Hello,

We supply coding courses and building sets to school outfitters, who put them into their own classroom packs of twelve. They are asking for a small humanoid robot on wheels, with two moving arms and a head that turns and measures the distance to what is in front. Pupils of 9 to 14 program it. We expect to sell 2,000 a year.

It has to stand in a school cupboard space 320 mm wide, 240 mm deep and 370 mm high, and weigh no more than 1.3 kg. It should drive at 0.4 m/s or more on smooth floors and tables, reverse along its own line and turn on the spot. The arms should swing through 150 degrees, the head should look 75 degrees to each side, and each hand should carry a 25 g model. It mustn't tip over when a pupil's program starts it, stops it or runs it into a wall.

Our building sets have an 8 mm hole grid: 3.7 mm holes, with 8 mm holes every 16 mm, and M3 screws. The robot must accept those pieces. Pupils should be able to take off the arms, head and controller with their fingers or one hexagon key. Our lessons use up to four motors, four servos and five sensors, with our usual 2.54 mm motor and servo plugs and four-way Grove sensor plugs.

It should run for a 90-minute double lesson and charge overnight from a computer through a USB type B lead. The battery must be shut in so that it takes a tool to reach it.

We can pay 180 euros each, with tooling spread over three years. We know you as a general maker of school equipment, with woodwork, machining, welding, sheet metal, plastics and electronics assembly in house, and outside foundries, toolmakers, spring makers, rubber moulders and platers.

Regards

# The design

**What the classroom asks of it**

I plan for about 1.15 kg. The centre of mass should lie about 27 mm ahead of the drive axle and 88 mm above the floor, which is an estimate until the first build. Three cases govern:

- A hard start lifts the front at 9.81 × 27/88 = 3.0 m/s².
- A turn on the spot drags the front support sideways.
- A straight arm carries 25 g at 102 mm from the shoulder.

**Standing and steering**

1. **Two driven wheels and a passive omni wheel.** The front carries 11.3 N × 27/94 = 3.2 N.
   - A fixed rubber-tyred front wheel would need about 3.2 N × 94 mm × 1.0 = 300 N mm to scrub round. The drive gives 228 N mm at its safe setting (decision 3).
   - A swivel castor turns easily, but swings round on reversing and pushes the robot off its line.
   - The omni wheel rolls both ways. It is 59 mm across and has four acetal rollers. It can stand on a roller's tip, where it slides instead of rolling. At a friction of 0.4 to 0.6 that takes 120 to 180 N mm.

2. **80 mm tyres on 37 mm gear motors.** 0.4 m/s needs 95 rpm. The motor gives 160 rpm at 7.4 V and about 130 rpm at 6 V, or 0.54 m/s before load. Encoders measure the distance driven. The track is 247 mm and the width over the tyres 280 mm.

3. **Current sets the starting torque.** The motor gives 0.45 N m at 2 A and idles at 0.1 A, so I count on 0.23 N m for each ampere above idling. The front lifts at 1.15 × 3.0 × 0.04/2 = 0.069 N m a wheel. The board therefore limits each motor to 0.26 A: 0.037 N m and 1.6 m/s². A program can free the full torque for other builds. The bridges coast when their inputs are low, and the program ramps its stops.

Behind the axle, a folded skid catches the robot when it tips backward. It touches down 59 mm behind the axle, stays 3 mm clear of the floor in normal driving, and ends 26 mm beyond the tyres, of the 30 that the cupboard leaves.

- A full battery gives 160 × 8.4/7.4 = 182 rpm, or 0.76 m/s. If all of that went into tipping, it would raise the centre of mass by 0.76²/(2 × 9.81) = 0.029 m. In a blow the motors' armatures run on, so the tyres push with their full grip, whatever the current limit, over the 9 mm (with the arms level) until the skid takes the weight. At a friction of 1.0 that adds 9 mm, or 38 mm in all.
- To go over the skid, the centre of mass must rise by √(89² + 83²) − 88 = 34 mm. The board therefore holds the robot to 0.6 m/s by its encoders: 0.6²/(2 × 9.81) = 0.018 m, or 27 mm with the tyres' push.

**A body that is also a building plate**

4. **One folded torso.** A moulded torso 190 mm wide and 240 mm high would need the largest tool of the product. At 2,000 a year and 180 euros I prefer 2 mm aluminium 5052-H32, laser-cut and folded, with no tool of its own. The cutting also makes the hole grid. Two side flanges carry the motors. The torso leans back 9 degrees, so that the different wheels share one floor.

5. **Soft alloy for folds, hard alloy for flats.** Torso, face, fork and skid are 5052-H32, which takes their 2 mm inside bends. The arms are flat, so they can be of harder 6061-T6.

6. **Thumb screws at most of the pupils' joints.** Seventeen M3 screws with 9.5 mm knurled heads take a 2.5 mm key. Two drawn-out holes in the crown let a key with an arm of 100 mm or more reach the neck's screws.

**Arms and head**

7. **Three servos, elbows set by hand.** Driven elbows would make five servos, one more than the ports, and add cost.
   - Shoulder: 0.025 × 9.81 × 0.102 = 0.025 N m, plus about 0.009 for the arm. The servo is rated at 0.08 N m.
   - Neck: the 50 g head leans 9 degrees, which asks at most 0.05 × 9.81 × 0.016 × sin 9° = 0.0012 N m.
   - The servos' own bushes carry arms and head.

8. **A friction elbow.** The load is 0.025 × 9.81 × 70 mm = 17 N mm, or about 20 with the forearm. Two faces at a radius of 4.6 mm and a friction of 0.2 need about 11 N of clamping. A wave washer, squeezed from 1.6 to 1.0 mm, is to supply it, even as the plates wear. A keyed washer keeps the forearm from unscrewing the joint.

9. **An ultrasonic ranger in the face.** It sits on a moulded bracket, and its two cans look out through one slot.

**Power and ports on the chest**

10. **One board in an 87 mm square case.** The base is ABS and the smoky lid polycarbonate. It has four motor, four servo and five sensor ports. The plugs are keyed against turning round.

11. **A 7.4 V, 2.2 Ah pack.** Both motors at their limit take 0.52 A, the logic 0.2 A and the servos perhaps 0.3 A on average: about 2.2 hours. Charging at 0.2 A takes about 11 hours. At 8.4 V that is 1.7 W, which leaves 0.8 W of a standard port's 2.5 W for the USB link and the charger's losses. At 0.25 A the pack would take 2.1 W and the logic's 0.2 A at 5 V another 1.0 W, or 3.1 W together. So the board shuts down all but its USB link while it charges, and stops charging while it is programmed over the same lead. The pack lies behind a screwed cover, with soft foam in the 2.2 mm left for it to swell.

**Making 2,000 a year**

- **Torso, face, skid, arms, keyed washers:** laser-cut; torso, face and skid are then folded. The face's holes beside its bends are drilled afterwards, so that they stay round.
- **Fork:** punched with two extruded threads, then folded over a mandrel because the U is narrow.
- **Rims, omni hub halves, rollers, collars, mounts, horns, grips, bracket, slot bushings and case:** injection moulded. Several repeat within one robot, which spreads their tools. The omni hub is two like halves from one tool. Walls are cored and drafted.
- **Tyres:** pressed rubber, stretched between the rims' lips.
- **Wheel hubs and omni axle:** sawn and turned from bar; the axle also gets two milled flats.
- **Main board:** four layers, with soldered sockets.
- **Bought:** gear motors, servos, ranger, battery, screws, inserts, pins, wave washers and leads.

**Building it, and wiring through the plate**

1. Glue the six bushings into the torso's slots. Screw the motors inside the flanges. Lock on the hubs and fit the wheels.
2. Screw on the fork, then the skid with two screws and lock nuts. Close the omni hub over its rollers, and fit it with axle and collars.
3. Fit each servo with its mount and horn, then screw the mount to the torso.
4. Add upper arms, elbow grips, forearms, keyed washers and screws.
5. Add the face, then the bracket with its ranger.
6. Close the board into its case, fit the battery from behind, and fix the case to the chest.
7. Lead the wires through the bushings in the torso's 20 × 8 mm slots, plug them in and test.

To change the battery, take the controller off the chest and undo two cover screws.

**Against the customer's list**

The model that follows still lacks the ranger's downward tilt, the lower speed limit for raised arms and the changes to the supply; it can't be released without them.

- **Space:** met. 280 mm wide, about 332 mm high at most with the head turned, and about 236 mm long with the skid and the arms straight ahead.
- **Mass, 1.3 kg:** met on the estimate of 1.15 kg; to be weighed.
- **Speed, 0.4 m/s:** 0.54 m/s at 6 V before load; to be tested.
- **Reversing on its line:** the layout allows it; to be tested.
- **Turning on the spot:** 120 to 180 N mm of 228. A rough floor could use up the margin; to be tested.
- **Arm and head travel:** met, 180 degrees and 90 degrees to each side.
- **Measuring the distance ahead:** missed for low objects. The ranger looks 9 degrees upward from about 300 mm. Its bracket must tilt it down, by an angle to be found by test, and still let the key reach the neck's screws.
- **25 g in each hand:** met at the shoulder; the elbow's friction is to be tested.
- **Tipping at a start:** met on the estimated centre of mass at the default current limit. Freed torque can lift the front until the skid touches down; the tyres then lose their grip as the skid takes the weight.
- **Tipping at a stop:** depends on the program's ramp; to be tested. A motor shorted at full speed in reverse can lift the front, and the skid then catches the robot.
- **Tipping at a wall:** not shown for raised arms. With the arms level, the skid's sums give 27 mm of rise against 34 at the default current limit and 0.6 m/s. Raised 57 degrees, straight arms still touch first, about 255 mm up; the tyres then push for 13 mm, and 18 + 13 = 31 mm is too near 34 on an estimated centre of mass. The board's limit must come down to about 0.5 m/s, which gives 13 + 13 = 26 mm; the skid's strength in the blow and a hit with freed torque are to be tested. Without the skid, hitting a wall at speed could lay the robot on its back, and the head would land first, with the blow on the neck servo's spline. A steady push could tip it too: with the arms level, about 169 mm up, 11.3 × 27/169 = 1.8 N would be enough, and the wheels push with 1.85 N even at the default limit. Over the skid, with the arms then 178 mm up, it takes 11.3 × 83/178 = 5.3 N.
- **Building grid, ports and plugs:** met in kind and number. The supply doesn't cover everything stalled at once: four servos would draw 4 A from a 3 A converter, and four freed motors 8 A through a 7 A fuse. Before release, the converter must be raised to 4 A, and the board must hold the motors back so that they, the servos and the logic together stay within the battery rail's 6 A.
- **Taking apart:** met, with fingers or the 2.5 mm key; the controller's two nuts are held from behind with the fingers.
- **90 minutes:** about 2.2 hours by the working above; to be tested.
- **Overnight charge:** about 11 hours at 0.2 A, within the port's 2.5 W by the working above; to be tested.
- **Battery behind a tool:** met, two screws.
- **180 euros:** not costed; parts, labour and the tools' share over three years, or 6,000 robots, must be added up before release. The folded torso, passive front wheel, hand-set elbows and repeated mouldings serve it.

Other trade-offs: the skid clears the floor by only 3 mm, so a sill or a thick cable can catch it. That stays open: the customer must be asked whether the robots will meet any, and if so the skid's end must be raised and its tipping sums redone. Bushings line the torso's slots, because a lead chafed on their edges could short to the aluminium. They leave openings of about 18 × 6 mm, and the largest plug measures 15.7 × 4.9 mm. There is no stop button; the slide switch cuts all drives.

design.py (build123d, millimetres) builds the pieces and their assembly, and ends with product, the parts list, where each made piece names the folder of its shop programs. Its other words: bodies: what moves as one, the first standing still; joins: how the copies of a body hold; joints: a tree, each at 0 in the pose drawn; rolls: how it runs on the floor; cables: drawn only; order: each copy with the way it comes from, and how far; show: about six seconds of the product at work; along: threaded on before the wire is fixed; yearly: how many are made in a year; spec: the ratings, loads, sizes and flows of such a product; drives: what moves each axis; tools: tool points with their payload. Part 1 of 3:

FILE: design.py
"""Wheeled humanoid classroom robot: two driven wheels, an omni wheel, two shoulders and a panning head."""
import math

from build123d import *

# The torso's frame: x to the robot's left, y rearward from the front face, z up from the lowest row of large holes.

# ---- Sheet and hole grid of the building system
SHEET = 2
BEND_R = 2
BEND = BEND_R + SHEET  # outside radius of every bend
GRID = 8
SMALL_HOLE = 3.7
LARGE_HOLE = 8
STRIP = 24  # width of arms, ears, chin and fork
RING_HOLES = 8
PILOT_D = 7.7  # spigots that sit in a large hole
PILOT_H = 1.7
ROOT_R = 0.6  # inside corners of the mouldings

# ---- Torso
TORSO_W = 160
TORSO_BOTTOM = -16
SHOULDER_EDGE_Z = 176
NECK_ROOT_Z = 186.5
NECK_TAB_W = 64
TORSO_TOP = 224
CORNER_R = 4
SHOULDER_CORNER_R = 6
WING_H = 64
FLANGE_X = 95  # outer face of a motor flange
FLANGE_STRAIGHT = 13
FLANGE_NECK = 33
FLANGE_END_R = 19.5
SLOT_W, SLOT_H, SLOT_R = 20, 8, 2
SLOT_X = 26
LOW_SLOT_Z, MID_SLOT_Z, TOP_SLOT_Z = 32, 128, 176
BUSH_WALL, BUSH_LIP, BUSH_L, BUSH_PLAY = 0.8, 1, 2.6, 0.2  # the slots' bushings
HOLE_FIELDS = [(-9, 9, -1, 3), (-9, 9, 17, 21), (-9, -6, 4, 16), (6, 9, 4, 16), (-1, 1, 22, 24), (-3, 3, 25, 27)]  # first and last column, first and last row
LONE_HOLES = [(0, LOW_SLOT_Z), (0, MID_SLOT_Z)]

# ---- Gear motors (37 mm standard face) and wheels
MOTOR_Y, MOTOR_Z = 43, 32
SHAFT_OFFSET = 7
AXLE_Z = MOTOR_Z - SHAFT_OFFSET
GEARBOX_D, GEARBOX_L = 37, 24
CAN_D, CAN_L = 33, 20
END_CAP_L = 3
CRIMPS, CRIMP_W, CRIMP_L, CAN_WALL = 8, 2, 2, 1
GEARBOX_BACK_T = 3
ENCODER_T = 1.6
ENCODER_SOCKET_Y = 12
MAGNET_D, HALL_AT, HALL_T = 14, 8.5, 1.5
MOTOR_PCD = 31  # six M3 of the 37 mm gear motor's face
MOTOR_HOLE = 3.4
MOTOR_THREAD_L = 4
BOSS_D, BOSS_H, BOSS_HOLE = 12, 6, 13
SHAFT_D, SHAFT_FLAT, SHAFT_L, SHAFT_FLAT_L = 6, 5.5, 21, 12
HUB_X = 100
HUB_AF, HUB_L = 12, 30  # 12 mm hexagon of model wheels
HUB_BORE_L, HUB_PREDRILL, HUB_PREDRILL_L = 15, 5.9, 15.6
HUB_THREAD_L = 10
HUB_SCREW_Z = 7
HUB_CHAMFER = 0.5
WHEEL_X, WHEEL_W = 107, 33
RIM_BORE, RIM_SEAT, RIM_LIP_D, RIM_LIP_T, RIM_TIP_T = 56, 60, 65, 1.6, 1.4
RIM_HUB_D, RIM_SOCKET, RIM_SOCKET_PLAY = 17.5, 5, 0.2
RIM_WEB_Z = HUB_X + HUB_L - WHEEL_X
RIM_WEB_T = 2.8
RIM_ROOT_R, RIM_FLOOR_R = 1.1, 0.3  # where the spokes meet the hub and the barrel, and round the hexagon's floor
SPOKES, SPOKE_W, SPOKE_RIB_W, SPOKE_RIB_H = 5, 8, 1.8, 4
TYRE_D, TYRE_SHOULDER_D = 80, 66.6
TYRE_WALL = 2.6
TYRE_STRETCH = 1.5  # the beads are stretched 2.5% onto their seat between the lips
GROOVES, GROOVE_W, GROOVE_L, GROOVE_DEPTH = 36, 1.3, 20, 1

# ---- Omni wheel and fork
OMNI_Y, OMNI_D = -48, 59
OMNI_PHASE = 11
FORK_W = 28
FORK_COLLAR_H = 1.3

# ---- Skid behind the axle; its two feet stand on the torso's back, beside the fork's thumb screws
SKID_Z, SKID_L, SKID_NOTCH_END = -2, 110, 60  # its end clears the floor by 3
SKID_FOOT_X, SKID_FOOT_H, SKID_SCREW_Z, SKID_LIP_H = 3 * GRID, 20, GRID, 10
ROLLERS, ROLLER_ORBIT = 4, 20.9
BARREL_L, CONE_START, CONE_END = 8, 7.4, 19.2
PIN_D, PIN_L = 3, 28
ROLLER_BORE, ROLLER_RIBS, ROLLER_LEAD_IN = 3.1, 3, 0.3
ROLLER_HUB_D, CONE_TIP_CORE_D, CONE_TIP_CORE_L = 6.6, 1.6, 3
BARREL_CORE, CONE_CORE = (11.6, 11.4, 2.8), (11, 9.2, 2.8)
PIN_SEAT_D, PIN_GAP = 3.25, 2.2
FIN_T, FIN_OFFSET, FIN_REACH = 2.6, 5.7, 27
OMNI_BOX, OMNI_HALF_W, OMNI_WALL = 23.4, 11, 2
OMNI_SLEEVE_D, OMNI_SLEEVE_L, OMNI_BORE, OMNI_LAND = 9, 11.5, 5.25, 2.9
OMNI_POST_AT, OMNI_POST_D, OMNI_WELL_POST_D = 7.6, 5.6, 7.2
OMNI_SPIGOT_D, OMNI_SPIGOT_L, OMNI_SPIGOT_PLAY = 4, 1.2, 0.2
OMNI_WELL_D, OMNI_SCREW_Z, OMNI_PILOT_END, OMNI_CORED_D = 4.6, 3.2, 4, 3.2
AXLE_D, AXLE_L, AXLE_CHAMFER = 5, 49, 0.4
AXLE_FLAT, AXLE_FLAT_L = 4.5, 10
COLLAR_D, COLLAR_L, COLLAR_BORE = 18, 9.5, 5.2
COLLAR_RECESS_D, COLLAR_RECESS = 9, 1
COLLAR_LUG_W, COLLAR_LUG_R, COLLAR_SCREW_Z = 7.6, 9.8, 4.5
COLLAR_WALL = 2
COLLAR_SCREW_ANGLE = -50

# ---- Servos, mounts and horns; z runs along the output from the underside of the servo's ears
SERVO_Y = -33
NECK_Z, SHOULDER_X, SHOULDER_Z = 188, 76, 144
SERVO_L, SERVO_W, SERVO_UP, SERVO_DOWN = 28, 12, 6.5, 19.5
SERVO_MID = 5  # middle of the case from the output
SERVO_EARS, SERVO_EAR_T, SERVO_HOLES = 40, 2, 35
SERVO_COLLAR_D, SERVO_COLLAR_TOP = 12, 11
SERVO_LEAD_Z = -16.5
SPLINE_D, SPLINE_ROOT_D, SPLINE_TEETH, SPLINE_TOP = 4.8, 4.3, 21, 14.5
MOUNT_W, MOUNT_FRONT, MOUNT_SHELF_T = 16, -16.5, 4
MOUNT_FOOT_T, MOUNT_FOOT_L = 3, 23
MOUNT_SCREW_Z = -12
MOUNT_GUSSET = (-10, -17)  # where it leaves the shelf, and where it meets the foot
MOUNT_PLAY, MOUNT_WALL, MOUNT_BOSS_L = 0.5, 1.8, 4.6
PEG_D = 3.4
LEAD_NOTCH = (5, 1.1)
HORN_D, HORN_BOTTOM, HORN_TOP = 24, 13.5, 20
HORN_HUB_D, HORN_HUB_BOTTOM = 9, 11.5
HORN_WALL, HORN_RIB_T, HORN_BOSS_D = 1.8, 1.2, 7.2
HORN_SCREW_Z, HORN_SCREW_WELL = 16.2, 4.8
INSERT_D, INSERT_L = 4, 4  # M3 heat-set insert
M3_CLEAR, SMALL_CLEAR = 3.3, 2.4
SMALL_PILOT, LARGE_PILOT = 1.75, 2.45  # for 2.2 and 2.9 thread-forming screws

# ---- Arms and thumb screws
UPPER_ARM_L, UPPER_ARM_ANGLE = 32, 30  # ahead of the torso's down
ARC_SLOT_MID, ARC_SLOT_SWEEP = 150, 136
FOREARM_SHORT, FOREARM_LONG, FOREARM_KINK = 32, 48, 60
ELBOW_ANGLE = 23
ELBOW_RANGE = [-163, 103]  # until the forearm meets the shoulder's thumb screws
ARM_X = SHOULDER_X + HORN_TOP
CAP_D, CAP_H, CAP_FLOOR = 9.5, 5, 2
CAP_FLUTES, CAP_FLUTE_R, CAP_FLUTE_DEPTH = 24, 0.45, 0.3
SOCKET_HEAD_D = 5.5  # M3
CRUSH_R, CRUSH_H = 0.4, 0.15  # crush ribs take up a press fit, so that the wall round it isn't stretched
GRIP_SPAN, GRIP_LOBE_W, GRIP_T, GRIP_H = 22.5, 7.5, 2.6, 6.8
GRIP_CONE_D, GRIP_TOP_D = 11, 9
GRIP_POCKET, GRIP_POCKET_AF = 3, 5.6  # the long nut is pressed in
LONG_NUT_AF, LONG_NUT_L = 5.5, 6  # M3 hexagon standoff
WAVE_D, WAVE_BORE, WAVE_T = 16, 8.4, 0.5  # DIN 137 spring washer for M8, under the grip
WAVE_GAP = 1  # it is squeezed to this from 1.6
KEY_WASHER_D, KEY_WASHER_T = 10.5, 1.2  # under the elbow's cap
KEY_FLATS, KEY_PLAY, KEY_DEPTH = 5.4, 0.2, 0.8  # two flats at the end of the grip's spigot hold that washer
GRIP_PILOT_L = WAVE_GAP + 2 * SHEET + KEY_DEPTH
KEY_L = KEY_DEPTH + 0.5

# ---- Head; heights are from the underside of the chin
HEAD_Z = NECK_Z + HORN_TOP
FACE_SETBACK = 16  # from the face to the neck's axis
FACE_W, FACE_H, CHIN_W, CHEEK_Z = 56, 96, 28, 29
CROWN_DEPTH = 26
CROWN_MIDDLE = CROWN_DEPTH - STRIP / 2
CROWN_COLUMNS = range(-3, 4)
MOUTH_Z, EYE_Z, BROW_Z = 32, 64.5, 81
WINDOW_W, WINDOW_H = 44, 22
BRACKET_W, BRACKET_TOP, BRACKET_BOTTOM, BRACKET_T, BRACKET_R = 56, 16.5, -19, 3, 4
BRACKET_TAB_W, BRACKET_TAB_END, BRACKET_SLOT_W = 25, -41, 8
POST_D, POST_H, POST_X, POST_Y = 5, 8, 22, 9.6
RANGER_W, RANGER_H, RANGER_T = 50, 25, 1.6
EYE_D, EYE_L, EYE_SPACING, EYE_MESH_D = 16, 12, 22, 13
RANGER_SOCKET_Y = -9.5
RELIEF_W, RELIEF_DEPTH, RELIEF_END = 11, 0.8, -28
RANGER_HEADER_Y, EYE_PINS = 9.7, 10
RANGER_CHIPS = [(-18, 0, 0), (0, 0, 0), (17, 0, 90)]  # x, y, angle
CHIP_L, CHIP_W, CHIP_PINS, CHIP_PITCH = 9, 4, 7, 1.27
PASSIVE_ROWS = [(-16.5, 5.5, 3), (-16.5, 8.5, 3), (-16.5, -6, 3), (0, 6, 6), (0, 9, 6), (0, -6, 5), (17, 7.5, 2), (17, -7.5, 2)]  # x, y, count
PASSIVE_PITCH = 1.7

# ---- Controller; X and Y lie in the chest about its middle, Z stands out from the plate
CASE_Z = 80
CASE_W, CASE_R, SEAM_Z, LID_TOP = 87, 8, 25, 31
CASE_DRAFT = 3
CASE_WALL, LID_T = 2.5, 2
LID_EDGE_R = 2
CASE_INSIDE = CASE_W - 2 * CASE_WALL
TONGUE_T, TONGUE_H, TONGUE_PLAY = 1, 1.2, 0.2
EAR_REACH, EAR_W, EAR_T, EAR_RIB_T, EAR_RIB_H, EAR_HOLE_X = 52.5, 34, 3, 2.6, 14, 48
VENT_AT, VENT_W, VENT_H = 24, 2.6, 8
CASE_SCREW_AT = 35
CASE_BLOCK_AT, CASE_BLOCK_R, CASE_WELL_AT, CASE_WELL_W, CASE_WELL_R, CASE_SCREW_Z = 28.8, 4.7, 35.5, 10, 4, 18.9
LID_BOSS_D, LID_RIB_T = 7, 1.4
LID_NOTCHES, LID_NOTCH_W, LID_NOTCH_H = [(-24, 1), (22, -1)], 7, 2.5
BOARD_W, BOARD_R, BOARD_T, BOARD_TOP, BOARD_HOLE = 80, 6, 1.6, 22.5, 3.2
BOARD_Z = BOARD_TOP - BOARD_T
BAY_TOP, ROOF_T, BAY_WALL = 16, 2, 1.8  # the battery's bay opens to the back, and its roof keeps the pack off the board's legs
AIR_SLOT_AT, AIR_SLOT = (36.5, 25), (4.5, 3.2)  # through the roof behind each vent
PACK_L, PACK_W, PACK_T = 62, 50, 12.2  # two 605060 cells
PACK_RIB_AT, PACK_RIB_T, PACK_PLAY = 20.5, 1.2, 0.6
FOAM_AT, FOAM_L, FOAM_W, FOAM_T = 24, 10, 40, 3  # two strips, squeezed by a quarter, leave the pack 2.2 to swell
COVER_T, COVER_PLAY = 1.6, 0.25
COVER_GATE_PLAY = 0.8
COVER_SCREW_X, COVER_SCREW_Z, COVER_WELL_D, COVER_CUP_D, COVER_CUP_H = 35.6, 2, 4.8, 7.6, 3.6
COVER_BOSS_D, COVER_CORED_D, COVER_PILOT_END = 5.6, 3.2, 9.6
PITCH, GROVE_PITCH, PH_PITCH = 2.54, 2, 2
USB_AT, USB_W, USB_H, USB_L = (-11, 33.5), 12, 11, 16.3  # USB type B
MOTOR_PORTS = [(-29, 25.3 - 10 * k) for k in range(4)]
MOTOR_WINDOW, MOTOR_PLUG = (16.6, 5.8), (15.7, 4.9)
MOTOR_KEY = 0.8  # window and plug lie so far below the pins: turned round, the plug lands on the lid
SERVO_PORTS = [(x, y) for x in (-25.7, -14.7) for y in (-29.3, -34.3)]
SERVO_WINDOW = (8.6, 3.4)
SERVO_KEY, SERVO_NOTCH = (1.2, 0.8), (1.1, 1.4)  # a fin at the plug's signal end, and its notch in the window
SENSOR_PORTS = [(19.6, 7.2), (19.6, -0.8), (31.6, 7.2), (31.6, -0.8), (31.6, -8.8)]
GROVE_W, GROVE_H, GROVE_L = 10, 5.2, 8.2  # Grove 2.0 mm socket
CAPACITORS, CAPACITOR_D, CAPACITOR_L, CAPACITOR_PITCH = [(-33, -17.8), (-21.8, -17.8)], 10, 14, 5
SWITCH_AT, SWITCH_L, SWITCH_W, SWITCH_H, SWITCH_TRAVEL, SWITCH_PITCH = (0.2, -34), 12.7, 6.9, 8, 4, 4.7
SWITCH_HOLE = 1.6
SIGNAL_AT = (24.2, -33.5)
PAD_AT, PAD_STEP = (2.8, -9), 7.5
BUTTONS = [(PAD_AT[0] + i * PAD_STEP, PAD_AT[1] + j * PAD_STEP) for i, j in ((0, 1), (1, 0), (0, -1), (-1, 0))] + [(31.2, -24.5), (16.3, -24.5)]
BUTTON_D, BUTTON_H, BUTTON_TRAVEL, BUTTON_PINS = 3.5, 13, 0.25, (6.5, 4.5)
SOUNDER_AT, SOUNDER_D, SOUNDER_H, SOUNDER_PITCH = (28.6, 21.8), 16, 8, 7.6
LAMP_AT, LAMP_HOLE = (-29.5, 30.4), 2.8
BATTERY_PORT, BATTERY_WAYS, BATTERY_ROWS = (12.5, -34.6), 4, 2  # JST PHD, on the underside
BATTERY_WINDOW = (12, 7)  # in the roof: the plug goes in from the bay
PART_PLAY = 0.8  # of the lid's windows
LEG_L, BUTTON_LEG_L = 3.2, 3.5
HEADER_BASE, HEADER_TOP, HEADER_PIN, PLUG_L = 2.5, 8.5, 0.64, 12
PLUG_GRIP = 0.06  # a plug's contacts and ribs are so much tighter than its socket
WIRE_D = 1.2

# The torso leans back until the omni wheel and the tyres stand on one floor.
LEAN = math.degrees(math.atan2(AXLE_Z, MOTOR_Y - OMNI_Y) - math.asin((TYRE_D - OMNI_D) / 2 / math.hypot(AXLE_Z, MOTOR_Y - OMNI_Y)))

UP = (Align.CENTER, Align.CENTER, Align.MIN)
DOWN = (Align.CENTER, Align.CENTER, Align.MAX)
CUT = Mode.SUBTRACT
SIDES = (1, -1)


def polar(r, degrees, about=(0, 0)):
    return about[0] + r * math.cos(math.radians(degrees)), about[1] + r * math.sin(math.radians(degrees))


def row(count, pitch):
    return [(k - (count - 1) / 2) * pitch for k in range(count)]


def ring(about):
    return [polar(GRID, 360 * k / RING_HOLES, about) for k in range(RING_HOLES)]


def square(half):
    return [(i * half, j * half) for i in SIDES for j in SIDES]


def corners(sketch, *points):
    return [v for v in sketch.vertices() if any(math.hypot(abs(v.X) - x, v.Y - y) < 0.01 for x, y in points)]


def grid_holes(points):
    """Small holes at these grid steps, and large ones where a point's third value is true."""
    with BuildSketch() as holes:
        with Locations(*[(i * GRID, j * GRID) for i, j, large in points if large]):
            Circle(LARGE_HOLE / 2)
        with Locations(*[(i * GRID, j * GRID) for i, j, large in points if not large]):
            Circle(SMALL_HOLE / 2)
    return holes.sketch


def bend_zone(start, outward, width):
    """A quarter bend that leaves the flat at start, runs on toward outward and turns up."""
    plane = Plane(origin=(*start, BEND), x_dir=(*outward, 0), z_dir=Vector(*outward, 0).cross(Vector(0, 0, 1)))
    with BuildPart() as zone:
        with BuildSketch(plane):
            Circle(BEND)
            Circle(BEND_R, mode=CUT)
            Rectangle(BEND, BEND, align=(Align.MIN, Align.MAX), mode=Mode.INTERSECT)
        extrude(amount=width / 2, both=True)
    return zone.part


def flange_plane(start, outward):
    """The inner face of the flange beyond that bend: x along the bend, y up from the outside of the flat."""
    out = Vector(*outward, 0)
    return Plane(origin=Vector(*start, 0) + out * BEND_R, x_dir=Vector(0, 0, 1).cross(out), z_dir=out)


def folded(web, flanges):
    with BuildPart() as piece:
        extrude(web, amount=SHEET, dir=(0, 0, 1))
        for start, outward, width, outline in flanges:
            add(bend_zone(start, outward, width))
            extrude(flange_plane(start, outward) * outline, amount=SHEET, dir=(*outward, 0))
    return piece.part


# ======== Sheet pieces
def torso_web():
    side, wing, tab = TORSO_W / 2, FLANGE_X - BEND, NECK_TAB_W / 2
    half = [(side, TORSO_BOTTOM), (side, 0), (wing, 0), (wing, WING_H), (side, WING_H), (side, SHOULDER_EDGE_Z), (tab, NECK_ROOT_Z), (tab, TORSO_TOP)]
    steps = [(i, j) for i0, i1, j0, j1 in HOLE_FIELDS for i in range(i0, i1 + 1) for j in range(j0, j1 + 1)]
    beside_case = lambda i, j: abs(i) * GRID == EAR_HOLE_X and LOW_SLOT_Z <= j * GRID <= MID_SLOT_Z
    with BuildSketch() as web:
        Polygon(*half, *[(-x, y) for x, y in reversed(half)], align=None)
        fillet(corners(web, half[0], half[1], half[4], half[7]), CORNER_R)
        fillet(corners(web, half[5], half[6]), SHOULDER_CORNER_R)
        add(grid_holes([(i, j, i % 2 == j % 2 == 0 and not beside_case(i, j)) for i, j in steps]), mode=CUT)
        with Locations(*LONE_HOLES):
            Circle(SMALL_HOLE / 2, mode=CUT)
        with Locations(*[(s * SLOT_X, z) for s in SIDES for z in (LOW_SLOT_Z, MID_SLOT_Z, TOP_SLOT_Z)]):
            RectangleRounded(SLOT_W, SLOT_H, SLOT_R, mode=CUT)
    return web.sketch


def motor_flange(side):
    half = [(WING_H / 2, BEND), (WING_H / 2, FLANGE_STRAIGHT), (FLANGE_END_R, FLANGE_NECK), (FLANGE_END_R, MOTOR_Y)]
    with BuildSketch() as flange:
        Polygon(*half, *[(-x, y) for x, y in reversed(half)], align=None)
        fillet(corners(flange, half[1], half[2]), CORNER_R)
        with Locations((0, MOTOR_Y)):
            Circle(FLANGE_END_R)
            with PolarLocations(MOTOR_PCD / 2, 6, 90):
                Circle(MOTOR_HOLE / 2, mode=CUT)
            with Locations((-side * SHAFT_OFFSET, 0)):
                Circle(BOSS_HOLE / 2, mode=CUT)
    return flange.sketch


def torso_flanges():
    return [((s * (FLANGE_X - BEND), WING_H / 2), (s, 0), WING_H, motor_flange(s)) for s in SIDES]


def make_torso():
    return folded(torso_web(), torso_flanges())


def round_tab(centre, holes):
    """A strip from the end of a bend to a half round, with a large hole at the round's centre."""
    with BuildSketch() as tab:
        with Locations((0, BEND)):
            Rectangle(STRIP, centre - BEND, align=(Align.CENTER, Align.MIN))
        with Locations((0, centre)):
            Circle(STRIP / 2)
            Circle(LARGE_HOLE / 2, mode=CUT)
        if holes:
            with Locations(*holes):
                Circle(SMALL_HOLE / 2, mode=CUT)
    return tab.sketch


def face_web():
    half = [(STRIP / 2, BEND), (STRIP / 2, BEND + 0.5), (CHIN_W / 2, BEND + 0.5), (FACE_W / 2, CHEEK_Z), (FACE_W / 2, FACE_H - BEND)]
    with BuildSketch() as web:
        Polygon(*half, *[(-x, y) for x, y in reversed(half)], align=None)
        with Locations((0, EYE_Z)):
            SlotOverall(WINDOW_W, WINDOW_H, mode=CUT)
        with Locations(*[(x, BROW_Z) for x in row(3, GRID)]):
            Circle(SMALL_HOLE / 2, mode=CUT)
        with Locations((0, MOUTH_Z)):
            add(grid_holes([(i, j, i == j == 0) for i in (-1, 0, 1) for j in (-1, 0, 1)]), mode=CUT)
    return web.sketch


def crown():
    with BuildSketch() as flange:
        with Locations((0, BEND)):
            Rectangle(FACE_W, CROWN_DEPTH - BEND, align=(Align.CENTER, Align.MIN))
        fillet(corners(flange, (FACE_W / 2, CROWN_DEPTH)), 1)
        with Locations((0, CROWN_MIDDLE)):
            add(grid_holes([(i, j, i % 2 == j == 0) for i in CROWN_COLUMNS for j in (-1, 0, 1)]), mode=CUT)
        with Locations(*[(s * GRID, (CROWN_MIDDLE + FACE_SETBACK) / 2) for s in SIDES]):  # two holes are drawn out to let a key through to the neck's screws
            SlotCenterToCenter(FACE_SETBACK - CROWN_MIDDLE, SMALL_HOLE, rotation=90, mode=CUT)
    return flange.sketch


def face_flanges():
    tab = round_tab(FACE_SETBACK, ring((0, FACE_SETBACK)))
    return [((0, BEND), (0, -1), STRIP, tab), ((0, FACE_H - BEND), (0, 1), FACE_W, crown()), *[((s * FACE_W / 2, EYE_Z), (s, 0), STRIP, tab) for s in SIDES]]


def make_face_plate():
    return folded(face_web(), face_flanges())


def fork_web():
    with BuildSketch() as web:
        Rectangle(FORK_W - 2 * BEND, STRIP)
    return web.sketch


def fork_flanges():
    return [((s * (FORK_W / 2 - BEND), 0), (s, 0), STRIP, round_tab(-OMNI_Y, [])) for s in SIDES]


FORK_THREADS = [(0, s * GRID) for s in SIDES]


def make_fork():
    with BuildPart() as fork:
        add(folded(fork_web(), fork_flanges()))
        with Locations(*FORK_THREADS):
            Cylinder((3 + SHEET) / 2, SHEET + FORK_COLLAR_H, align=UP)
            Cylinder(1.5, SHEET + FORK_COLLAR_H, align=UP, mode=CUT)  # M3
    return fork.part


def skid_web():
    half = [(SKID_FOOT_X - STRIP / 2, SKID_NOTCH_END), (SKID_FOOT_X - STRIP / 2, BEND), (SKID_FOOT_X + STRIP / 2, BEND), (STRIP / 2, SKID_L - BEND)]
    with BuildSketch() as web:
        Polygon(*half, *[(-x, y) for x, y in reversed(half)], align=None)
        fillet(corners(web, half[0]), CORNER_R)
    return web.sketch


def skid_flanges():
    """Two feet, and a lip that turns up so that a round bend meets the floor."""
    with BuildSketch() as foot:
        with Locations((0, BEND)):
            Rectangle(STRIP, SKID_FOOT_H - BEND, align=(Align.CENTER, Align.MIN))
        fillet(corners(foot, (STRIP / 2, SKID_FOOT_H)), CORNER_R)
        with Locations((0, SKID_SCREW_Z - SKID_Z)):
            Circle(SMALL_HOLE / 2, mode=CUT)
    with BuildSketch() as lip:
        with Locations((0, BEND)):
            Rectangle(STRIP, SKID_LIP_H - BEND, align=(Align.CENTER, Align.MIN))
        fillet(corners(lip, (STRIP / 2, SKID_LIP_H)), CORNER_R)
    return [*[((s * SKID_FOOT_X, BEND), (0, -1), STRIP, foot.sketch) for s in SIDES], ((0, SKID_L - BEND), (0, 1), STRIP, lip.sketch)]


def make_skid():
    return folded(skid_web(), skid_flanges())


def upper_arm_outline():
    with BuildSketch() as arm:
        with Locations((UPPER_ARM_L / 2, 0)):
            SlotCenterToCenter(UPPER_ARM_L, STRIP)
        with Locations((0, 0), (UPPER_ARM_L / 2, 0), (UPPER_ARM_L, 0)):
            Circle(LARGE_HOLE / 2, mode=CUT)
        with Locations(*ring((UPPER_ARM_L, 0)), *[(UPPER_ARM_L / 2, s * GRID) for s in SIDES]):
            Circle(SMALL_HOLE / 2, mode=CUT)
        for middle in (ARC_SLOT_MID, ARC_SLOT_MID + 180):
            SlotArc(Edge.make_circle(GRID, start_angle=middle - ARC_SLOT_SWEEP / 2, end_angle=middle + ARC_SLOT_SWEEP / 2), SMALL_HOLE, mode=CUT)
    return arm.sketch


def make_upper_arm():
    with BuildPart() as arm:
        extrude(upper_arm_outline(), amount=SHEET, dir=(0, 0, 1))
    return arm.part


def forearm_holes(length):
    """The holes of one leg, from the bend at the origin to its round end."""
    last = length // GRID
    with BuildSketch() as holes:
        add(grid_holes([(i, j, i % 2 == j == 0) for i in range(1, last + 1) for j in (-1, 0, 1) if (i, abs(j)) != (last - 1, 1)]))
        with Locations(*[polar(GRID, angle, (length, 0)) for angle in (-45, 0, 45)]):
            Circle(SMALL_HOLE / 2)
        for s in SIDES:
            inner, outer = Vector(polar(GRID, s * 135, (length, 0))), Vector(length - GRID, s * GRID)
            SlotCenterPoint((inner + outer) / 2, outer, SMALL_HOLE)
    return holes.sketch


def forearm_outline():
    legs = ((FOREARM_SHORT, 180), (FOREARM_LONG, -FOREARM_KINK))
    crook = polar(STRIP / 2 / math.cos(math.radians(FOREARM_KINK / 2)), -90 - FOREARM_KINK / 2, (FOREARM_SHORT, 0))
    with BuildSketch() as arm:
        for length, angle in legs:
            with Locations(polar(length / 2, angle, (FOREARM_SHORT, 0))):
                SlotCenterToCenter(length, STRIP, rotation=angle)
        fillet(corners(arm, crook), 2)
        with Locations((FOREARM_SHORT, 0)):
            Circle(LARGE_HOLE / 2, mode=CUT)
            for length, angle in legs:
                add(forearm_holes(length), rotation=angle, mode=CUT)
    return arm.sketch


def make_forearm():
    with BuildPart() as arm:
        extrude(forearm_outline(), amount=SHEET, dir=(0, 0, 1))
    return arm.part


# ======== Wheels
HEX_R = HUB_AF / math.sqrt(3)
DRILL_POINT = 0.5 / math.tan(math.radians(59))  # depth of a drill's point for each mm of diameter
M4_CORE = 3.3
HUB_END_D = HUB_AF - 2 * HUB_CHAMFER
HUB_CORNER_Z = HEX_R - HUB_END_D / 2


def make_wheel_hub():
    cone_end = HUB_PREDRILL_L + (HUB_PREDRILL - M4_CORE) * DRILL_POINT
    with BuildPart() as hub:
        with BuildSketch(Plane.XZ):
            Polygon((SHAFT_D / 2 + HUB_CHAMFER, 0), (HUB_END_D / 2, 0), (HEX_R + 0.2, HUB_CORNER_Z + 0.2), (HEX_R + 0.2, HUB_L - HUB_CORNER_Z - 0.2), (HUB_END_D / 2, HUB_L),
                    (2, HUB_L), (2, HUB_L - HUB_THREAD_L), (M4_CORE / 2, HUB_L - HUB_THREAD_L), (M4_CORE / 2, cone_end), (HUB_PREDRILL / 2, HUB_PREDRILL_L),
                    (HUB_PREDRILL / 2, HUB_BORE_L), (SHAFT_D / 2, HUB_BORE_L), (SHAFT_D / 2, HUB_CHAMFER), align=None)
        revolve(axis=Axis.Z)
        with BuildSketch():
            RegularPolygon(HEX_R, 6)
        extrude(amount=HUB_L, mode=Mode.INTERSECT)
        with Locations(Location((0, 0, HUB_SCREW_Z), (-90, 0, 0))):
            Cylinder(1.5, HUB_AF, align=UP, mode=CUT)  # M3 for the set screw
    return hub.part


def make_rim():
    seat, lip, bore, hub, top = RIM_SEAT / 2, RIM_LIP_D / 2, RIM_BORE / 2, RIM_HUB_D / 2, RIM_WEB_Z + RIM_WEB_T
    waist = bore - RIM_WEB_Z * math.tan(math.radians(0.7))
    barrel = [(bore, 0), (lip, 0), (lip, RIM_TIP_T), (seat, RIM_LIP_T), (seat, WHEEL_W - RIM_LIP_T), (lip, WHEEL_W - RIM_TIP_T), (lip, WHEEL_W), (bore, WHEEL_W), (waist, RIM_WEB_Z)]
    with BuildPart() as rim:
        with BuildSketch(Plane.XZ) as section:
            Polygon(*barrel, align=None)
            Polygon((0, top), (0, RIM_WEB_Z - RIM_SOCKET), (hub - 0.1, RIM_WEB_Z - RIM_SOCKET), (hub, RIM_WEB_Z), (bore, RIM_WEB_Z), (bore, top), align=None)
            fillet([v for v in section.vertices() if v.X > 0 and RIM_WEB_Z - 0.1 < v.Y < top + 0.1], RIM_ROOT_R)
        revolve(axis=Axis.Z)
        with BuildSketch():
            Circle(hub + RIM_ROOT_R + 0.3)
            with PolarLocations(0, SPOKES, 90):
                Rectangle(bore + 0.5, SPOKE_W, align=(Align.MIN, Align.CENTER))
        extrude(amount=WHEEL_W, mode=Mode.INTERSECT)
        with BuildSketch(Plane.XZ):
            Polygon(*barrel, align=None)
        revolve(axis=Axis.Z)
        with BuildSketch(Plane.XY.offset(RIM_WEB_Z)):
            with PolarLocations(0, SPOKES, 90):
                with Locations((hub - 1, 0)):
                    Rectangle(bore + 2 - hub, SPOKE_RIB_W, align=(Align.MIN, Align.CENTER))
        extrude(amount=-SPOKE_RIB_H, taper=1)
        with BuildSketch(Plane.XY.offset(RIM_WEB_Z)):
            RegularPolygon((HUB_AF + RIM_SOCKET_PLAY) / 2, 6, major_radius=False)
        extrude(amount=-RIM_SOCKET, taper=-0.6, mode=CUT)
        fillet(rim.edges(Select.LAST).group_by(Axis.Z)[-1], RIM_FLOOR_R)
        with Locations((0, 0, top)):
            Cylinder(2.15, RIM_WEB_T, align=DOWN, mode=CUT)
    return rim.part


TYRE_EDGE = 0.3  # the rim's lips stand out so far
TYRE_HALF = WHEEL_W / 2 - TYRE_EDGE
CROWN_RISE = (TYRE_D - TYRE_SHOULDER_D) / 2
CROWN_R = (TYRE_HALF**2 + CROWN_RISE**2) / (2 * CROWN_RISE)
BEAD_OUT = WHEEL_W / 2 - RIM_LIP_T
BEAD_IN = BEAD_OUT - TYRE_WALL


def make_tyre():
    r, bead, ledge = TYRE_D / 2, (RIM_SEAT - TYRE_STRETCH) / 2, RIM_LIP_D / 2 + 0.1
    on_crown = lambda radius, z: r - CROWN_R + math.sqrt(radius**2 - z**2)
    hollow = on_crown(CROWN_R - TYRE_WALL, BEAD_IN)
    with BuildPart() as groove:
        with BuildSketch(Plane.XZ):
            with BuildLine():
                ends = [(on_crown(CROWN_R, GROOVE_L / 2), s * GROOVE_L / 2) for s in SIDES]
                ThreePointArc(ends[0], (r - GROOVE_DEPTH, 0), ends[1])
                Polyline(ends[1], (r + 1, ends[1][1]), (r + 1, ends[0][1]), ends[0])
            make_face()
        extrude(amount=GROOVE_W / 2, both=True)
    with BuildPart() as tyre:
        with BuildSketch(Plane.XZ):
            with BuildLine():
                ThreePointArc((TYRE_SHOULDER_D / 2, -TYRE_HALF), (r, 0), (TYRE_SHOULDER_D / 2, TYRE_HALF))
                ThreePointArc((hollow, -BEAD_IN), (r - TYRE_WALL, 0), (hollow, BEAD_IN))
                for s in SIDES:
                    Polyline(*[(x, s * z) for x, z in ((TYRE_SHOULDER_D / 2, TYRE_HALF), (ledge, TYRE_HALF), (ledge, BEAD_OUT), (bead, BEAD_OUT), (bead, BEAD_IN), (hollow, BEAD_IN))])
            make_face()
        revolve(axis=Axis.Z)
        with PolarLocations(0, GROOVES):
            add(groove.part, mode=CUT)
    return tyre.part


def roller_r(along):
    """The rollers' surface lies on the omni wheel's circle."""
    return math.sqrt((OMNI_D / 2) ** 2 - along**2) - ROLLER_ORBIT


def roller_hollow(bore_l, mouth_d, floor_d, depth):
    """The ribbed bore and the ring groove that cores a roller's end; both run up from that end at z = 0."""
    with BuildPart() as hollow:
        with BuildSketch(Plane.XZ) as groove:
            Polygon((ROLLER_HUB_D / 2, 0), (mouth_d / 2, 0), (floor_d / 2, depth), (ROLLER_HUB_D / 2 + 0.1, depth), align=None)
            fillet(groove.vertices().group_by(Axis.Y)[-1], ROOT_R)
        revolve(axis=Axis.Z)
        with BuildSketch():
            Circle(ROLLER_BORE / 2)
            add(crush_ribs(ROLLER_BORE, ROLLER_RIBS), mode=CUT)
        extrude(amount=bore_l)
        Cone(ROLLER_BORE / 2 + ROLLER_LEAD_IN, ROLLER_BORE / 2 - ROLLER_LEAD_IN, 2 * ROLLER_LEAD_IN, align=UP)
    return hollow.part


def make_roller_barrel():
    end = BARREL_L / 2
    with BuildPart() as barrel:
        with BuildSketch(Plane.XZ):
            with BuildLine():
                ThreePointArc((roller_r(end), -end), (roller_r(0), 0), (roller_r(end), end))
                Polyline((roller_r(end), end), (0, end), (0, -end), (roller_r(end), -end))
            make_face()
        revolve(axis=Axis.Z)
        for place in (Location((0, 0, -end)), Location((0, 0, end), (0, 180, 0))):
            with Locations(place):
                add(roller_hollow(BARREL_L, *BARREL_CORE), mode=CUT)
    return barrel.part


def make_roller_cone():
    middle = (CONE_START + CONE_END) / 2
    with BuildPart() as cone:
        with BuildSketch(Plane.XZ) as section:
            with BuildLine():
                ThreePointArc(*[(roller_r(z), z) for z in (CONE_START, middle, CONE_END)])
                Polyline((roller_r(CONE_END), CONE_END), (0, CONE_END), (0, CONE_START), (roller_r(CONE_START), CONE_START))
            make_face()
            fillet(corners(section, (roller_r(CONE_END), CONE_END)), 1.5)
        revolve(axis=Axis.Z)
        with Locations((0, 0, CONE_START)):
            add(roller_hollow(PIN_L / 2 - CONE_START, *CONE_CORE), mode=CUT)
        with Locations((0, 0, PIN_L / 2)):
            Cylinder(CONE_TIP_CORE_D / 2, CONE_TIP_CORE_L, align=UP, mode=CUT)
    return cone.part


OMNI_ROOM = OMNI_BOX - 2 * OMNI_WALL
OMNI_WELLS = [(s * OMNI_POST_AT, s * OMNI_POST_AT) for s in SIDES]
OMNI_SPIGOTS = [(x, -y) for x, y in OMNI_WELLS]


def make_omni_hub_half():
    with BuildPart() as half:
        with BuildSketch():
            Rectangle(OMNI_BOX, OMNI_BOX)
            with PolarLocations(0, 2, 0, 180):
                with Locations((0, FIN_OFFSET), (0, -FIN_OFFSET)):
                    Rectangle(2 * FIN_REACH, FIN_T)
        extrude(amount=OMNI_HALF_W, taper=0.6)
        with BuildSketch(Plane.XZ):
            Polygon((0, 0), (FIN_REACH + 1.2, 0), (FIN_REACH + 1.2, 4.5), (ROLLER_ORBIT + 2, 8), (17, OMNI_HALF_W), (0, OMNI_HALF_W), align=None)
        revolve(axis=Axis.Z, mode=Mode.INTERSECT)
        with BuildSketch():  # hollow toward the other half
            Rectangle(OMNI_ROOM, OMNI_ROOM)
        extrude(amount=OMNI_HALF_W - OMNI_WALL, taper=0.6, mode=CUT)
        fillet(half.faces().filter_by(Plane.XY).filter_by_position(Axis.Z, 1, OMNI_HALF_W - 1).edges(), ROOT_R)
        Cone(OMNI_SLEEVE_D / 2 - 0.15, OMNI_SLEEVE_D / 2, OMNI_HALF_W - 1, align=UP)
        with Locations((0, 0, OMNI_HALF_W)):
            Cylinder(OMNI_SLEEVE_D / 2, OMNI_SLEEVE_L - OMNI_HALF_W, align=UP)
        for points, d in ((OMNI_SPIGOTS, OMNI_POST_D), (OMNI_WELLS, OMNI_WELL_POST_D)):
            with Locations(*points):
                Cone(d / 2, d / 2 + 0.15, OMNI_HALF_W - 1, align=UP)
        with Locations(*OMNI_SPIGOTS):  # each takes a screw that comes through the other half
            Cylinder(OMNI_SPIGOT_D / 2, OMNI_SPIGOT_L, align=DOWN)
            with Locations((0, 0, OMNI_PILOT_END)):
                Cone(SMALL_PILOT / 2 + 0.03, SMALL_PILOT / 2 - 0.03, OMNI_PILOT_END + OMNI_SPIGOT_L, align=DOWN, mode=CUT)
                Cone(OMNI_CORED_D / 2, OMNI_CORED_D / 2 + 0.15, OMNI_HALF_W - OMNI_PILOT_END, align=UP, mode=CUT)
        with Locations(*OMNI_WELLS):
            Cylinder((OMNI_SPIGOT_D + OMNI_SPIGOT_PLAY) / 2, OMNI_SPIGOT_L + OMNI_SPIGOT_PLAY, align=UP, mode=CUT)
            Cylinder(SMALL_CLEAR / 2, OMNI_SCREW_Z, align=UP, mode=CUT)
            with Locations((0, 0, OMNI_SCREW_Z)):
                Cone(OMNI_WELL_D / 2, OMNI_WELL_D / 2 + 0.1, OMNI_HALF_W - OMNI_SCREW_Z, align=UP, mode=CUT)
        Cylinder(OMNI_BORE / 2, OMNI_SLEEVE_L, align=UP, mode=CUT)
        Cone(OMNI_BORE / 2 + 0.15, OMNI_BORE / 2, OMNI_SLEEVE_L - OMNI_LAND, align=UP, mode=CUT)
        with PolarLocations(ROLLER_ORBIT, ROLLERS):
            Cylinder(PIN_SEAT_D / 2, PIN_L, rotation=(90, 0, 0), mode=CUT)
            Box(10, PIN_L, PIN_GAP, align=(Align.MIN, Align.CENTER, Align.CENTER), mode=CUT)
    return half.part


def make_omni_axle():
    with BuildPart() as axle:
        Cylinder(AXLE_D / 2, AXLE_L, rotation=(0, 90, 0))
        chamfer(axle.edges().filter_by(GeomType.CIRCLE), AXLE_CHAMFER)
        with Locations(*[(s * AXLE_L / 2, 0, AXLE_FLAT - AXLE_D / 2) for s in SIDES]):
            Box(2 * AXLE_FLAT_L, AXLE_D, AXLE_D, align=UP, mode=CUT)
    return axle.part


COLLAR_ROOM_H = COLLAR_L - COLLAR_WALL - COLLAR_RECESS / 2


def make_axle_collar():
    with BuildPart() as room:  # cored from the fork's side
        with BuildSketch():
            Circle(COLLAR_D / 2 - COLLAR_WALL)
            Circle(COLLAR_RECESS_D / 2, mode=CUT)
            Rectangle(COLLAR_D, COLLAR_LUG_W, align=(Align.MIN, Align.CENTER), mode=CUT)
        extrude(amount=COLLAR_ROOM_H, taper=1)
        fillet(room.edges().group_by(Axis.Z)[-1], ROOT_R)
    with BuildPart() as collar:
        Cone(COLLAR_D / 2, COLLAR_D / 2 - 0.15, COLLAR_L, align=UP)
        fillet(collar.edges().group_by(Axis.Z)[-1], 0.6)
        with BuildSketch():
            Rectangle(COLLAR_LUG_R, COLLAR_LUG_W, align=(Align.MIN, Align.CENTER))
        extrude(amount=COLLAR_L - 1.4, taper=1)
        add(room.part, mode=CUT)
        Cylinder(PILOT_D / 2, PILOT_H, align=DOWN)  # a bush in the fork's hole
        chamfer(collar.edges().group_by(Axis.Z)[0], 0.3)
        with Locations((0, 0, COLLAR_L)):
            Hole(COLLAR_RECESS_D / 2, COLLAR_RECESS)
            Cone(COLLAR_BORE / 2 + 0.11, COLLAR_BORE / 2, COLLAR_L + PILOT_H, align=DOWN, mode=CUT)
        with Locations(Location((COLLAR_LUG_R, 0, COLLAR_SCREW_Z), (0, 90, 0))):
            CounterBoreHole(M3_CLEAR / 2, INSERT_D / 2, INSERT_L + 0.3, COLLAR_LUG_R)
    return collar.part


# ======== Servo mounts, horns and elbow grips
EAR_SCREWS = [(0, SERVO_MID + s * SERVO_HOLES / 2) for s in SIDES]
MOUNT_BACK = -SERVO_Y


def make_servo_mount():
    foot, window_front = MOUNT_BACK - MOUNT_FOOT_T, SERVO_MID - (SERVO_L + MOUNT_PLAY) / 2
    back = Plane(origin=(0, MOUNT_BACK, MOUNT_SCREW_Z), x_dir=(1, 0, 0), z_dir=(0, 1, 0))
    with BuildPart() as mount:
        with BuildSketch():
            with Locations((0, MOUNT_FRONT)):
                RectangleRounded(MOUNT_W, MOUNT_BACK - MOUNT_FRONT + 3, 1.5, align=(Align.CENTER, Align.MIN))
        extrude(amount=-MOUNT_FOOT_L, taper=0.6)
        with BuildSketch(Plane.YZ):  # shelf, gusset and foot
            Polygon((MOUNT_FRONT - 1, 0), (MOUNT_FRONT - 1, -MOUNT_SHELF_T), (MOUNT_GUSSET[0], -MOUNT_SHELF_T), (foot - 1, MOUNT_GUSSET[1]), (foot + 0.3, -MOUNT_FOOT_L),
                    (MOUNT_BACK, -MOUNT_FOOT_L), (MOUNT_BACK, 0), align=None)
        extrude(amount=MOUNT_W, both=True, mode=Mode.INTERSECT)
        with BuildSketch(Plane.XZ):  # the foot's round end
            SlotOverall(2 * MOUNT_FOOT_L, MOUNT_W + 0.2, rotation=90)
        extrude(amount=MOUNT_BACK + 1, both=True, mode=Mode.INTERSECT)
        with BuildSketch():
            with Locations((0, SERVO_MID)):
                Rectangle(SERVO_W + MOUNT_PLAY, SERVO_L + MOUNT_PLAY)
        extrude(amount=-MOUNT_SHELF_T, taper=-0.6, mode=CUT)
        with BuildSketch(Plane.XY.offset(-MOUNT_SHELF_T)):
            with Locations((0, window_front - 3)):
                Rectangle(SERVO_W + MOUNT_PLAY + 0.1, foot - window_front + 3, align=(Align.CENTER, Align.MIN))
        extrude(amount=-MOUNT_FOOT_L, taper=-0.6, mode=CUT)
        with BuildSketch(Plane.XY.offset(-MOUNT_SHELF_T)):  # the shelf is cored round the screws' bosses
            with Locations((0, MOUNT_FRONT + MOUNT_WALL)):
                Rectangle(SERVO_W + MOUNT_PLAY + 0.1, foot - MOUNT_FRONT - MOUNT_WALL, align=(Align.CENTER, Align.MIN))
        extrude(amount=MOUNT_SHELF_T - MOUNT_WALL - 0.2, mode=CUT)
        with Locations(*EAR_SCREWS):
            Cone(POST_D / 2, POST_D / 2 + 0.1, MOUNT_BOSS_L, align=DOWN)
        with BuildSketch():
            with Locations((0, window_front + SERVO_L + MOUNT_PLAY)):
                Rectangle(LEAD_NOTCH[0], 2 * LEAD_NOTCH[1])
        extrude(amount=-MOUNT_BOSS_L, taper=-0.6, mode=CUT)
        with Locations(back):  # spigot and pegs for the grid
            Cylinder(PILOT_D / 2, PILOT_H, align=UP)
            with Locations((0, GRID), (0, -GRID)):
                Cylinder(PEG_D / 2, PILOT_H, align=UP)
        chamfer(mount.edges().group_by(Axis.Y)[-1], 0.3)
        with Locations(back):  # for an insert
            Cylinder(INSERT_D / 2, 2 * MOUNT_FOOT_T + 1, mode=CUT)
        with Locations(*EAR_SCREWS):
            Cylinder(SMALL_PILOT / 2, MOUNT_BOSS_L, align=DOWN, mode=CUT)
    return mount.part


def spline(play):
    with BuildSketch() as teeth:
        Polygon(*[polar((SPLINE_ROOT_D if k % 2 else SPLINE_D) / 2 + play, 180 * k / SPLINE_TEETH) for k in range(2 * SPLINE_TEETH)], align=None)
    return teeth.sketch


HORN_SCREWS = [(s * GRID, 0) for s in SIDES]


def make_horn():
    web = HORN_TOP - HORN_WALL
    with BuildPart() as horn:
        with Locations((0, 0, HORN_BOTTOM)):
            Cone(HORN_D / 2, HORN_D / 2 - 0.1, HORN_TOP - HORN_BOTTOM, align=UP)
        fillet(horn.edges().group_by(Axis.Z)[-1], 0.6)
        with Locations((0, 0, HORN_BOTTOM)):
            Cone(HORN_D / 2 - HORN_WALL, HORN_D / 2 - HORN_WALL - 0.1, web - HORN_BOTTOM, align=UP, mode=CUT)
        fillet(horn.edges().filter_by_position(Axis.Z, web - 0.01, web + 0.01), ROOT_R)
        with Locations((0, 0, web)):
            Cone(HORN_HUB_D / 2 - 0.1, HORN_HUB_D / 2, web - HORN_HUB_BOTTOM, align=DOWN)
            with Locations(*HORN_SCREWS):
                Cone(HORN_BOSS_D / 2, HORN_BOSS_D / 2 + 0.1, web - HORN_BOTTOM, align=DOWN)
        with BuildSketch(Plane.XY.offset(web)):
            with PolarLocations(0, 2, 60, 120):
                Rectangle(HORN_D - HORN_WALL, HORN_RIB_T)
        extrude(amount=HORN_BOTTOM + 0.5 - web, taper=1)
        with Locations((0, 0, HORN_TOP)):
            Cylinder(PILOT_D / 2, PILOT_H, align=UP)
        chamfer(horn.edges().group_by(Axis.Z)[-1], 0.3)
        with Locations(*[(x, y, HORN_TOP) for x, y in HORN_SCREWS]):
            CounterBoreHole(M3_CLEAR / 2, INSERT_D / 2, INSERT_L + 0.5)
        with Locations((0, 0, HORN_SCREW_Z)):
            Cone(HORN_SCREW_WELL / 2, HORN_SCREW_WELL / 2 + 0.1, HORN_TOP + PILOT_H - HORN_SCREW_Z, align=UP, mode=CUT)
            Cylinder(1.1, HORN_SCREW_Z - SPLINE_TOP, align=DOWN, mode=CUT)
        extrude(Plane.XY.offset(HORN_HUB_BOTTOM) * spline(0.02), amount=SPLINE_TOP - HORN_HUB_BOTTOM, dir=(0, 0, 1), mode=CUT)
    return horn.part


def crush_ribs(bore, count):
    with BuildSketch() as ribs:
        with PolarLocations(bore / 2 - CRUSH_H + CRUSH_R, count, 90):
            Circle(CRUSH_R)
    return ribs.sketch


def make_elbow_grip():
    with BuildPart() as grip:
        with BuildSketch() as lobes:
            with PolarLocations(0, 2, 0, 180):
                SlotOverall(GRIP_SPAN, GRIP_LOBE_W)
            fillet([v for v in lobes.vertices() if abs(abs(v.X) - abs(v.Y)) < 0.01], 3)
        extrude(amount=GRIP_T)
        with Locations((0, 0, GRIP_T)):
            Cone(GRIP_CONE_D / 2, GRIP_TOP_D / 2, GRIP_H - GRIP_T, align=UP)
        for plane in (Plane.XZ, Plane.YZ):  # a rib on each lobe
            with BuildSketch(plane):
                Polygon((1.5 - GRIP_SPAN / 2, GRIP_T), (GRIP_SPAN / 2 - 1.5, GRIP_T), (GRIP_TOP_D / 2 - 0.5, GRIP_H - 1), (0.5 - GRIP_TOP_D / 2, GRIP_H - 1), align=None)
            extrude(amount=0.8, both=True)
        Cone(PILOT_D / 2 - 0.04, PILOT_D / 2, GRIP_PILOT_L, align=DOWN)  # the elbow's pivot
        with Locations(*[(0, s * (KEY_FLATS + PILOT_D) / 2, -GRIP_PILOT_L) for s in SIDES]):
            Box(PILOT_D, PILOT_D, KEY_L, align=UP, mode=CUT)
        chamfer(grip.edges().group_by(Axis.Z)[0], 0.15)
        with BuildSketch(Plane.XY.offset(GRIP_H)):
            RegularPolygon(GRIP_POCKET_AF / 2, 6, major_radius=False)
            add(crush_ribs(GRIP_POCKET_AF, 6), mode=CUT)
        extrude(amount=-GRIP_POCKET, mode=CUT)
        Hole(M3_CLEAR / 2)
    return grip.part


def keyed_washer_outline():
    with BuildSketch() as hole:
        Circle((PILOT_D + KEY_PLAY) / 2)
        Rectangle(KEY_WASHER_D, KEY_FLATS + KEY_PLAY, mode=Mode.INTERSECT)
    with BuildSketch() as washer:
        Circle(KEY_WASHER_D / 2)
        add(hole.sketch, mode=CUT)
    return washer.sketch


def make_keyed_washer():
    """It turns with the grip, so that the forearm can't turn the screw."""
    with BuildPart() as washer:
        extrude(keyed_washer_outline(), amount=KEY_WASHER_T, dir=(0, 0, 1))
    return washer.part


# ======== Head and controller mouldings
POSTS = [(i * POST_X, j * POST_Y) for i in SIDES for j in SIDES]
BRACKET_HOLES = [(s * GRID, MOUTH_Z - EYE_Z) for s in SIDES]

def make_sensor_bracket():
    with BuildPart() as bracket:
        with BuildSketch() as plate:
            with Locations((0, BRACKET_TOP)):
                RectangleRounded(BRACKET_W, BRACKET_TOP - BRACKET_BOTTOM, BRACKET_R, align=(Align.CENTER, Align.MAX))
            Rectangle(BRACKET_TAB_W, -BRACKET_TAB_END, align=(Align.CENTER, Align.MAX))
            fillet(corners(plate, (BRACKET_TAB_W / 2, BRACKET_TAB_END)), GRID)
            fillet(corners(plate, (BRACKET_TAB_W / 2, BRACKET_BOTTOM)), 2)
            SlotOverall(WINDOW_W, WINDOW_H, mode=CUT)
            with Locations((0, MOUTH_Z - EYE_Z + GRID / 2)):
                SlotCenterToCenter(GRID, BRACKET_SLOT_W, rotation=90, mode=CUT)
            with Locations(*BRACKET_HOLES):
                Circle(M3_CLEAR / 2, mode=CUT)
        extrude(amount=BRACKET_T)
        with Locations((0, 0, BRACKET_T)):
            Box(RELIEF_W, -RELIEF_END, RELIEF_DEPTH, align=(Align.CENTER, Align.MAX, Align.MAX), mode=CUT)
        with Locations(*[(x, y, BRACKET_T) for x, y in POSTS]):
            Cone(POST_D / 2 + 0.1, POST_D / 2, POST_H - BRACKET_T, align=UP)
        with Locations(*[(x, y, POST_H) for x, y in POSTS]):
            Cone(SMALL_PILOT / 2 - 0.04, SMALL_PILOT / 2 + 0.04, POST_H - 1.8, align=DOWN, mode=CUT)
    return bracket.part


def make_slot_bushing():
    """It lines a slot of the torso; its lip lies on the torso's back."""
    outline = lambda out: (SLOT_W + 2 * out, SLOT_H + 2 * out, SLOT_R + out)
    with BuildPart() as bushing:
        with BuildSketch():
            RectangleRounded(*outline(BUSH_LIP))
        extrude(amount=BUSH_LIP)
        with BuildSketch():
            RectangleRounded(*outline(-BUSH_PLAY / 2))
        extrude(amount=-BUSH_L, taper=0.6)
        with BuildSketch(Plane.XY.offset(BUSH_LIP)):
            RectangleRounded(*outline(-BUSH_PLAY / 2 - BUSH_WALL))
        extrude(amount=-BUSH_LIP - BUSH_L - 1, taper=0.6, mode=CUT)
        fillet(bushing.edges().group_by(Axis.Z)[-1], 0.3)
        fillet(bushing.edges().group_by(Axis.Z)[0], 0.3)
    return bushing.part


def case_outline(width):
    with BuildSketch() as outline:
        RectangleRounded(width, width, CASE_R - (CASE_W - width) / 2)
    return outline.sketch


CASE_BACK_W = CASE_W - 2 * SEAM_Z * math.tan(math.radians(CASE_DRAFT))
CASE_EAR_HOLES = [(s * EAR_HOLE_X, y) for s in SIDES for y in row(3, GRID)]


def vents():
    """Slits through the foot of each wall."""
    with BuildPart() as slits:
        with BuildSketch():
            with PolarLocations(CASE_BACK_W / 2 - 0.7, 4):
                with Locations((0, VENT_AT), (0, -VENT_AT)):
                    Rectangle(4.6, VENT_W)
        extrude(amount=VENT_H, taper=3)
    return slits.part


def case_ear():
    root = CASE_BACK_W / 2 - 1
    with BuildPart() as ear:
        with BuildSketch(Plane.YZ.offset(root)):
            with Locations((0, -1)):
                Rectangle(EAR_W, EAR_RIB_H + 2, align=(Align.CENTER, Align.MIN))
            with Locations((0, EAR_T + 0.1)):
                Rectangle(EAR_W - 2 * EAR_RIB_T, EAR_RIB_H, align=(Align.CENTER, Align.MIN), mode=CUT)
        extrude(amount=EAR_REACH - root, taper=0.6)
        with BuildSketch(Plane.XZ):
            Polygon((root, 0), (EAR_REACH + 1, 0), (EAR_REACH + 1, EAR_T + 0.5), (EAR_REACH - 0.5, EAR_T + 0.5), (root + 1.4, EAR_RIB_H), (root, EAR_RIB_H), align=None)
        extrude(amount=EAR_W, both=True, mode=Mode.INTERSECT)
    return ear.part


def screw_wells(grow=0):
    with BuildPart() as well:
        for z, out in ((0, grow), (CASE_SCREW_Z + grow, grow - 0.2)):
            with BuildSketch(Plane.XY.offset(z)):
                RectangleRounded(CASE_WELL_W + 2 * out, CASE_WELL_W + 2 * out, CASE_WELL_R + out)
        loft()
    with BuildPart() as wells:
        with Locations(*square(CASE_WELL_AT)):
            add(well.part)
    return wells.part


BAY_W = CASE_BACK_W - 2 * BAY_WALL
ROOF_TOP = BAY_TOP + ROOF_T
COVER_SCREWS = [(s * COVER_SCREW_X, 0) for s in SIDES]


def corner_blocks(grow=0):
    """They hold the screws' wells and carry the board"""
    with BuildSketch() as blocks:
        with Locations(*square(CASE_BLOCK_AT + CASE_W / 4)):
            RectangleRounded(CASE_W / 2 + 2 * grow, CASE_W / 2 + 2 * grow, CASE_BLOCK_R + grow)
    return blocks.sketch


def battery_bay():
    with BuildPart() as bay:
        extrude(case_outline(BAY_W), amount=BAY_TOP, taper=0.6)
        fillet(bay.edges().group_by(Axis.Z)[-1], ROOT_R)
        extrude(corner_blocks(), amount=BAY_TOP, taper=-0.6, mode=CUT)
        with BuildSketch(Plane.XY.offset(COVER_T)):  # eight ribs hold the pack's edges and seat the cover
            for half, turn in ((PACK_L / 2, 0), (PACK_W / 2, 90)):
                with PolarLocations(half + PACK_PLAY, 2, turn):
                    with Locations((0, PACK_RIB_AT), (0, -PACK_RIB_AT)):
                        Rectangle(BAY_W / 2 - half, PACK_RIB_T, align=(Align.MIN, Align.CENTER))
        extrude(amount=BAY_TOP - COVER_T, taper=-0.6, mode=CUT)
        with Locations(*[(x, y, COVER_CUP_H) for x, y in COVER_SCREWS]):
            Cone(COVER_BOSS_D / 2, COVER_BOSS_D / 2 + 0.15, BAY_TOP - COVER_CUP_H, align=UP, mode=CUT)
    return bay.part
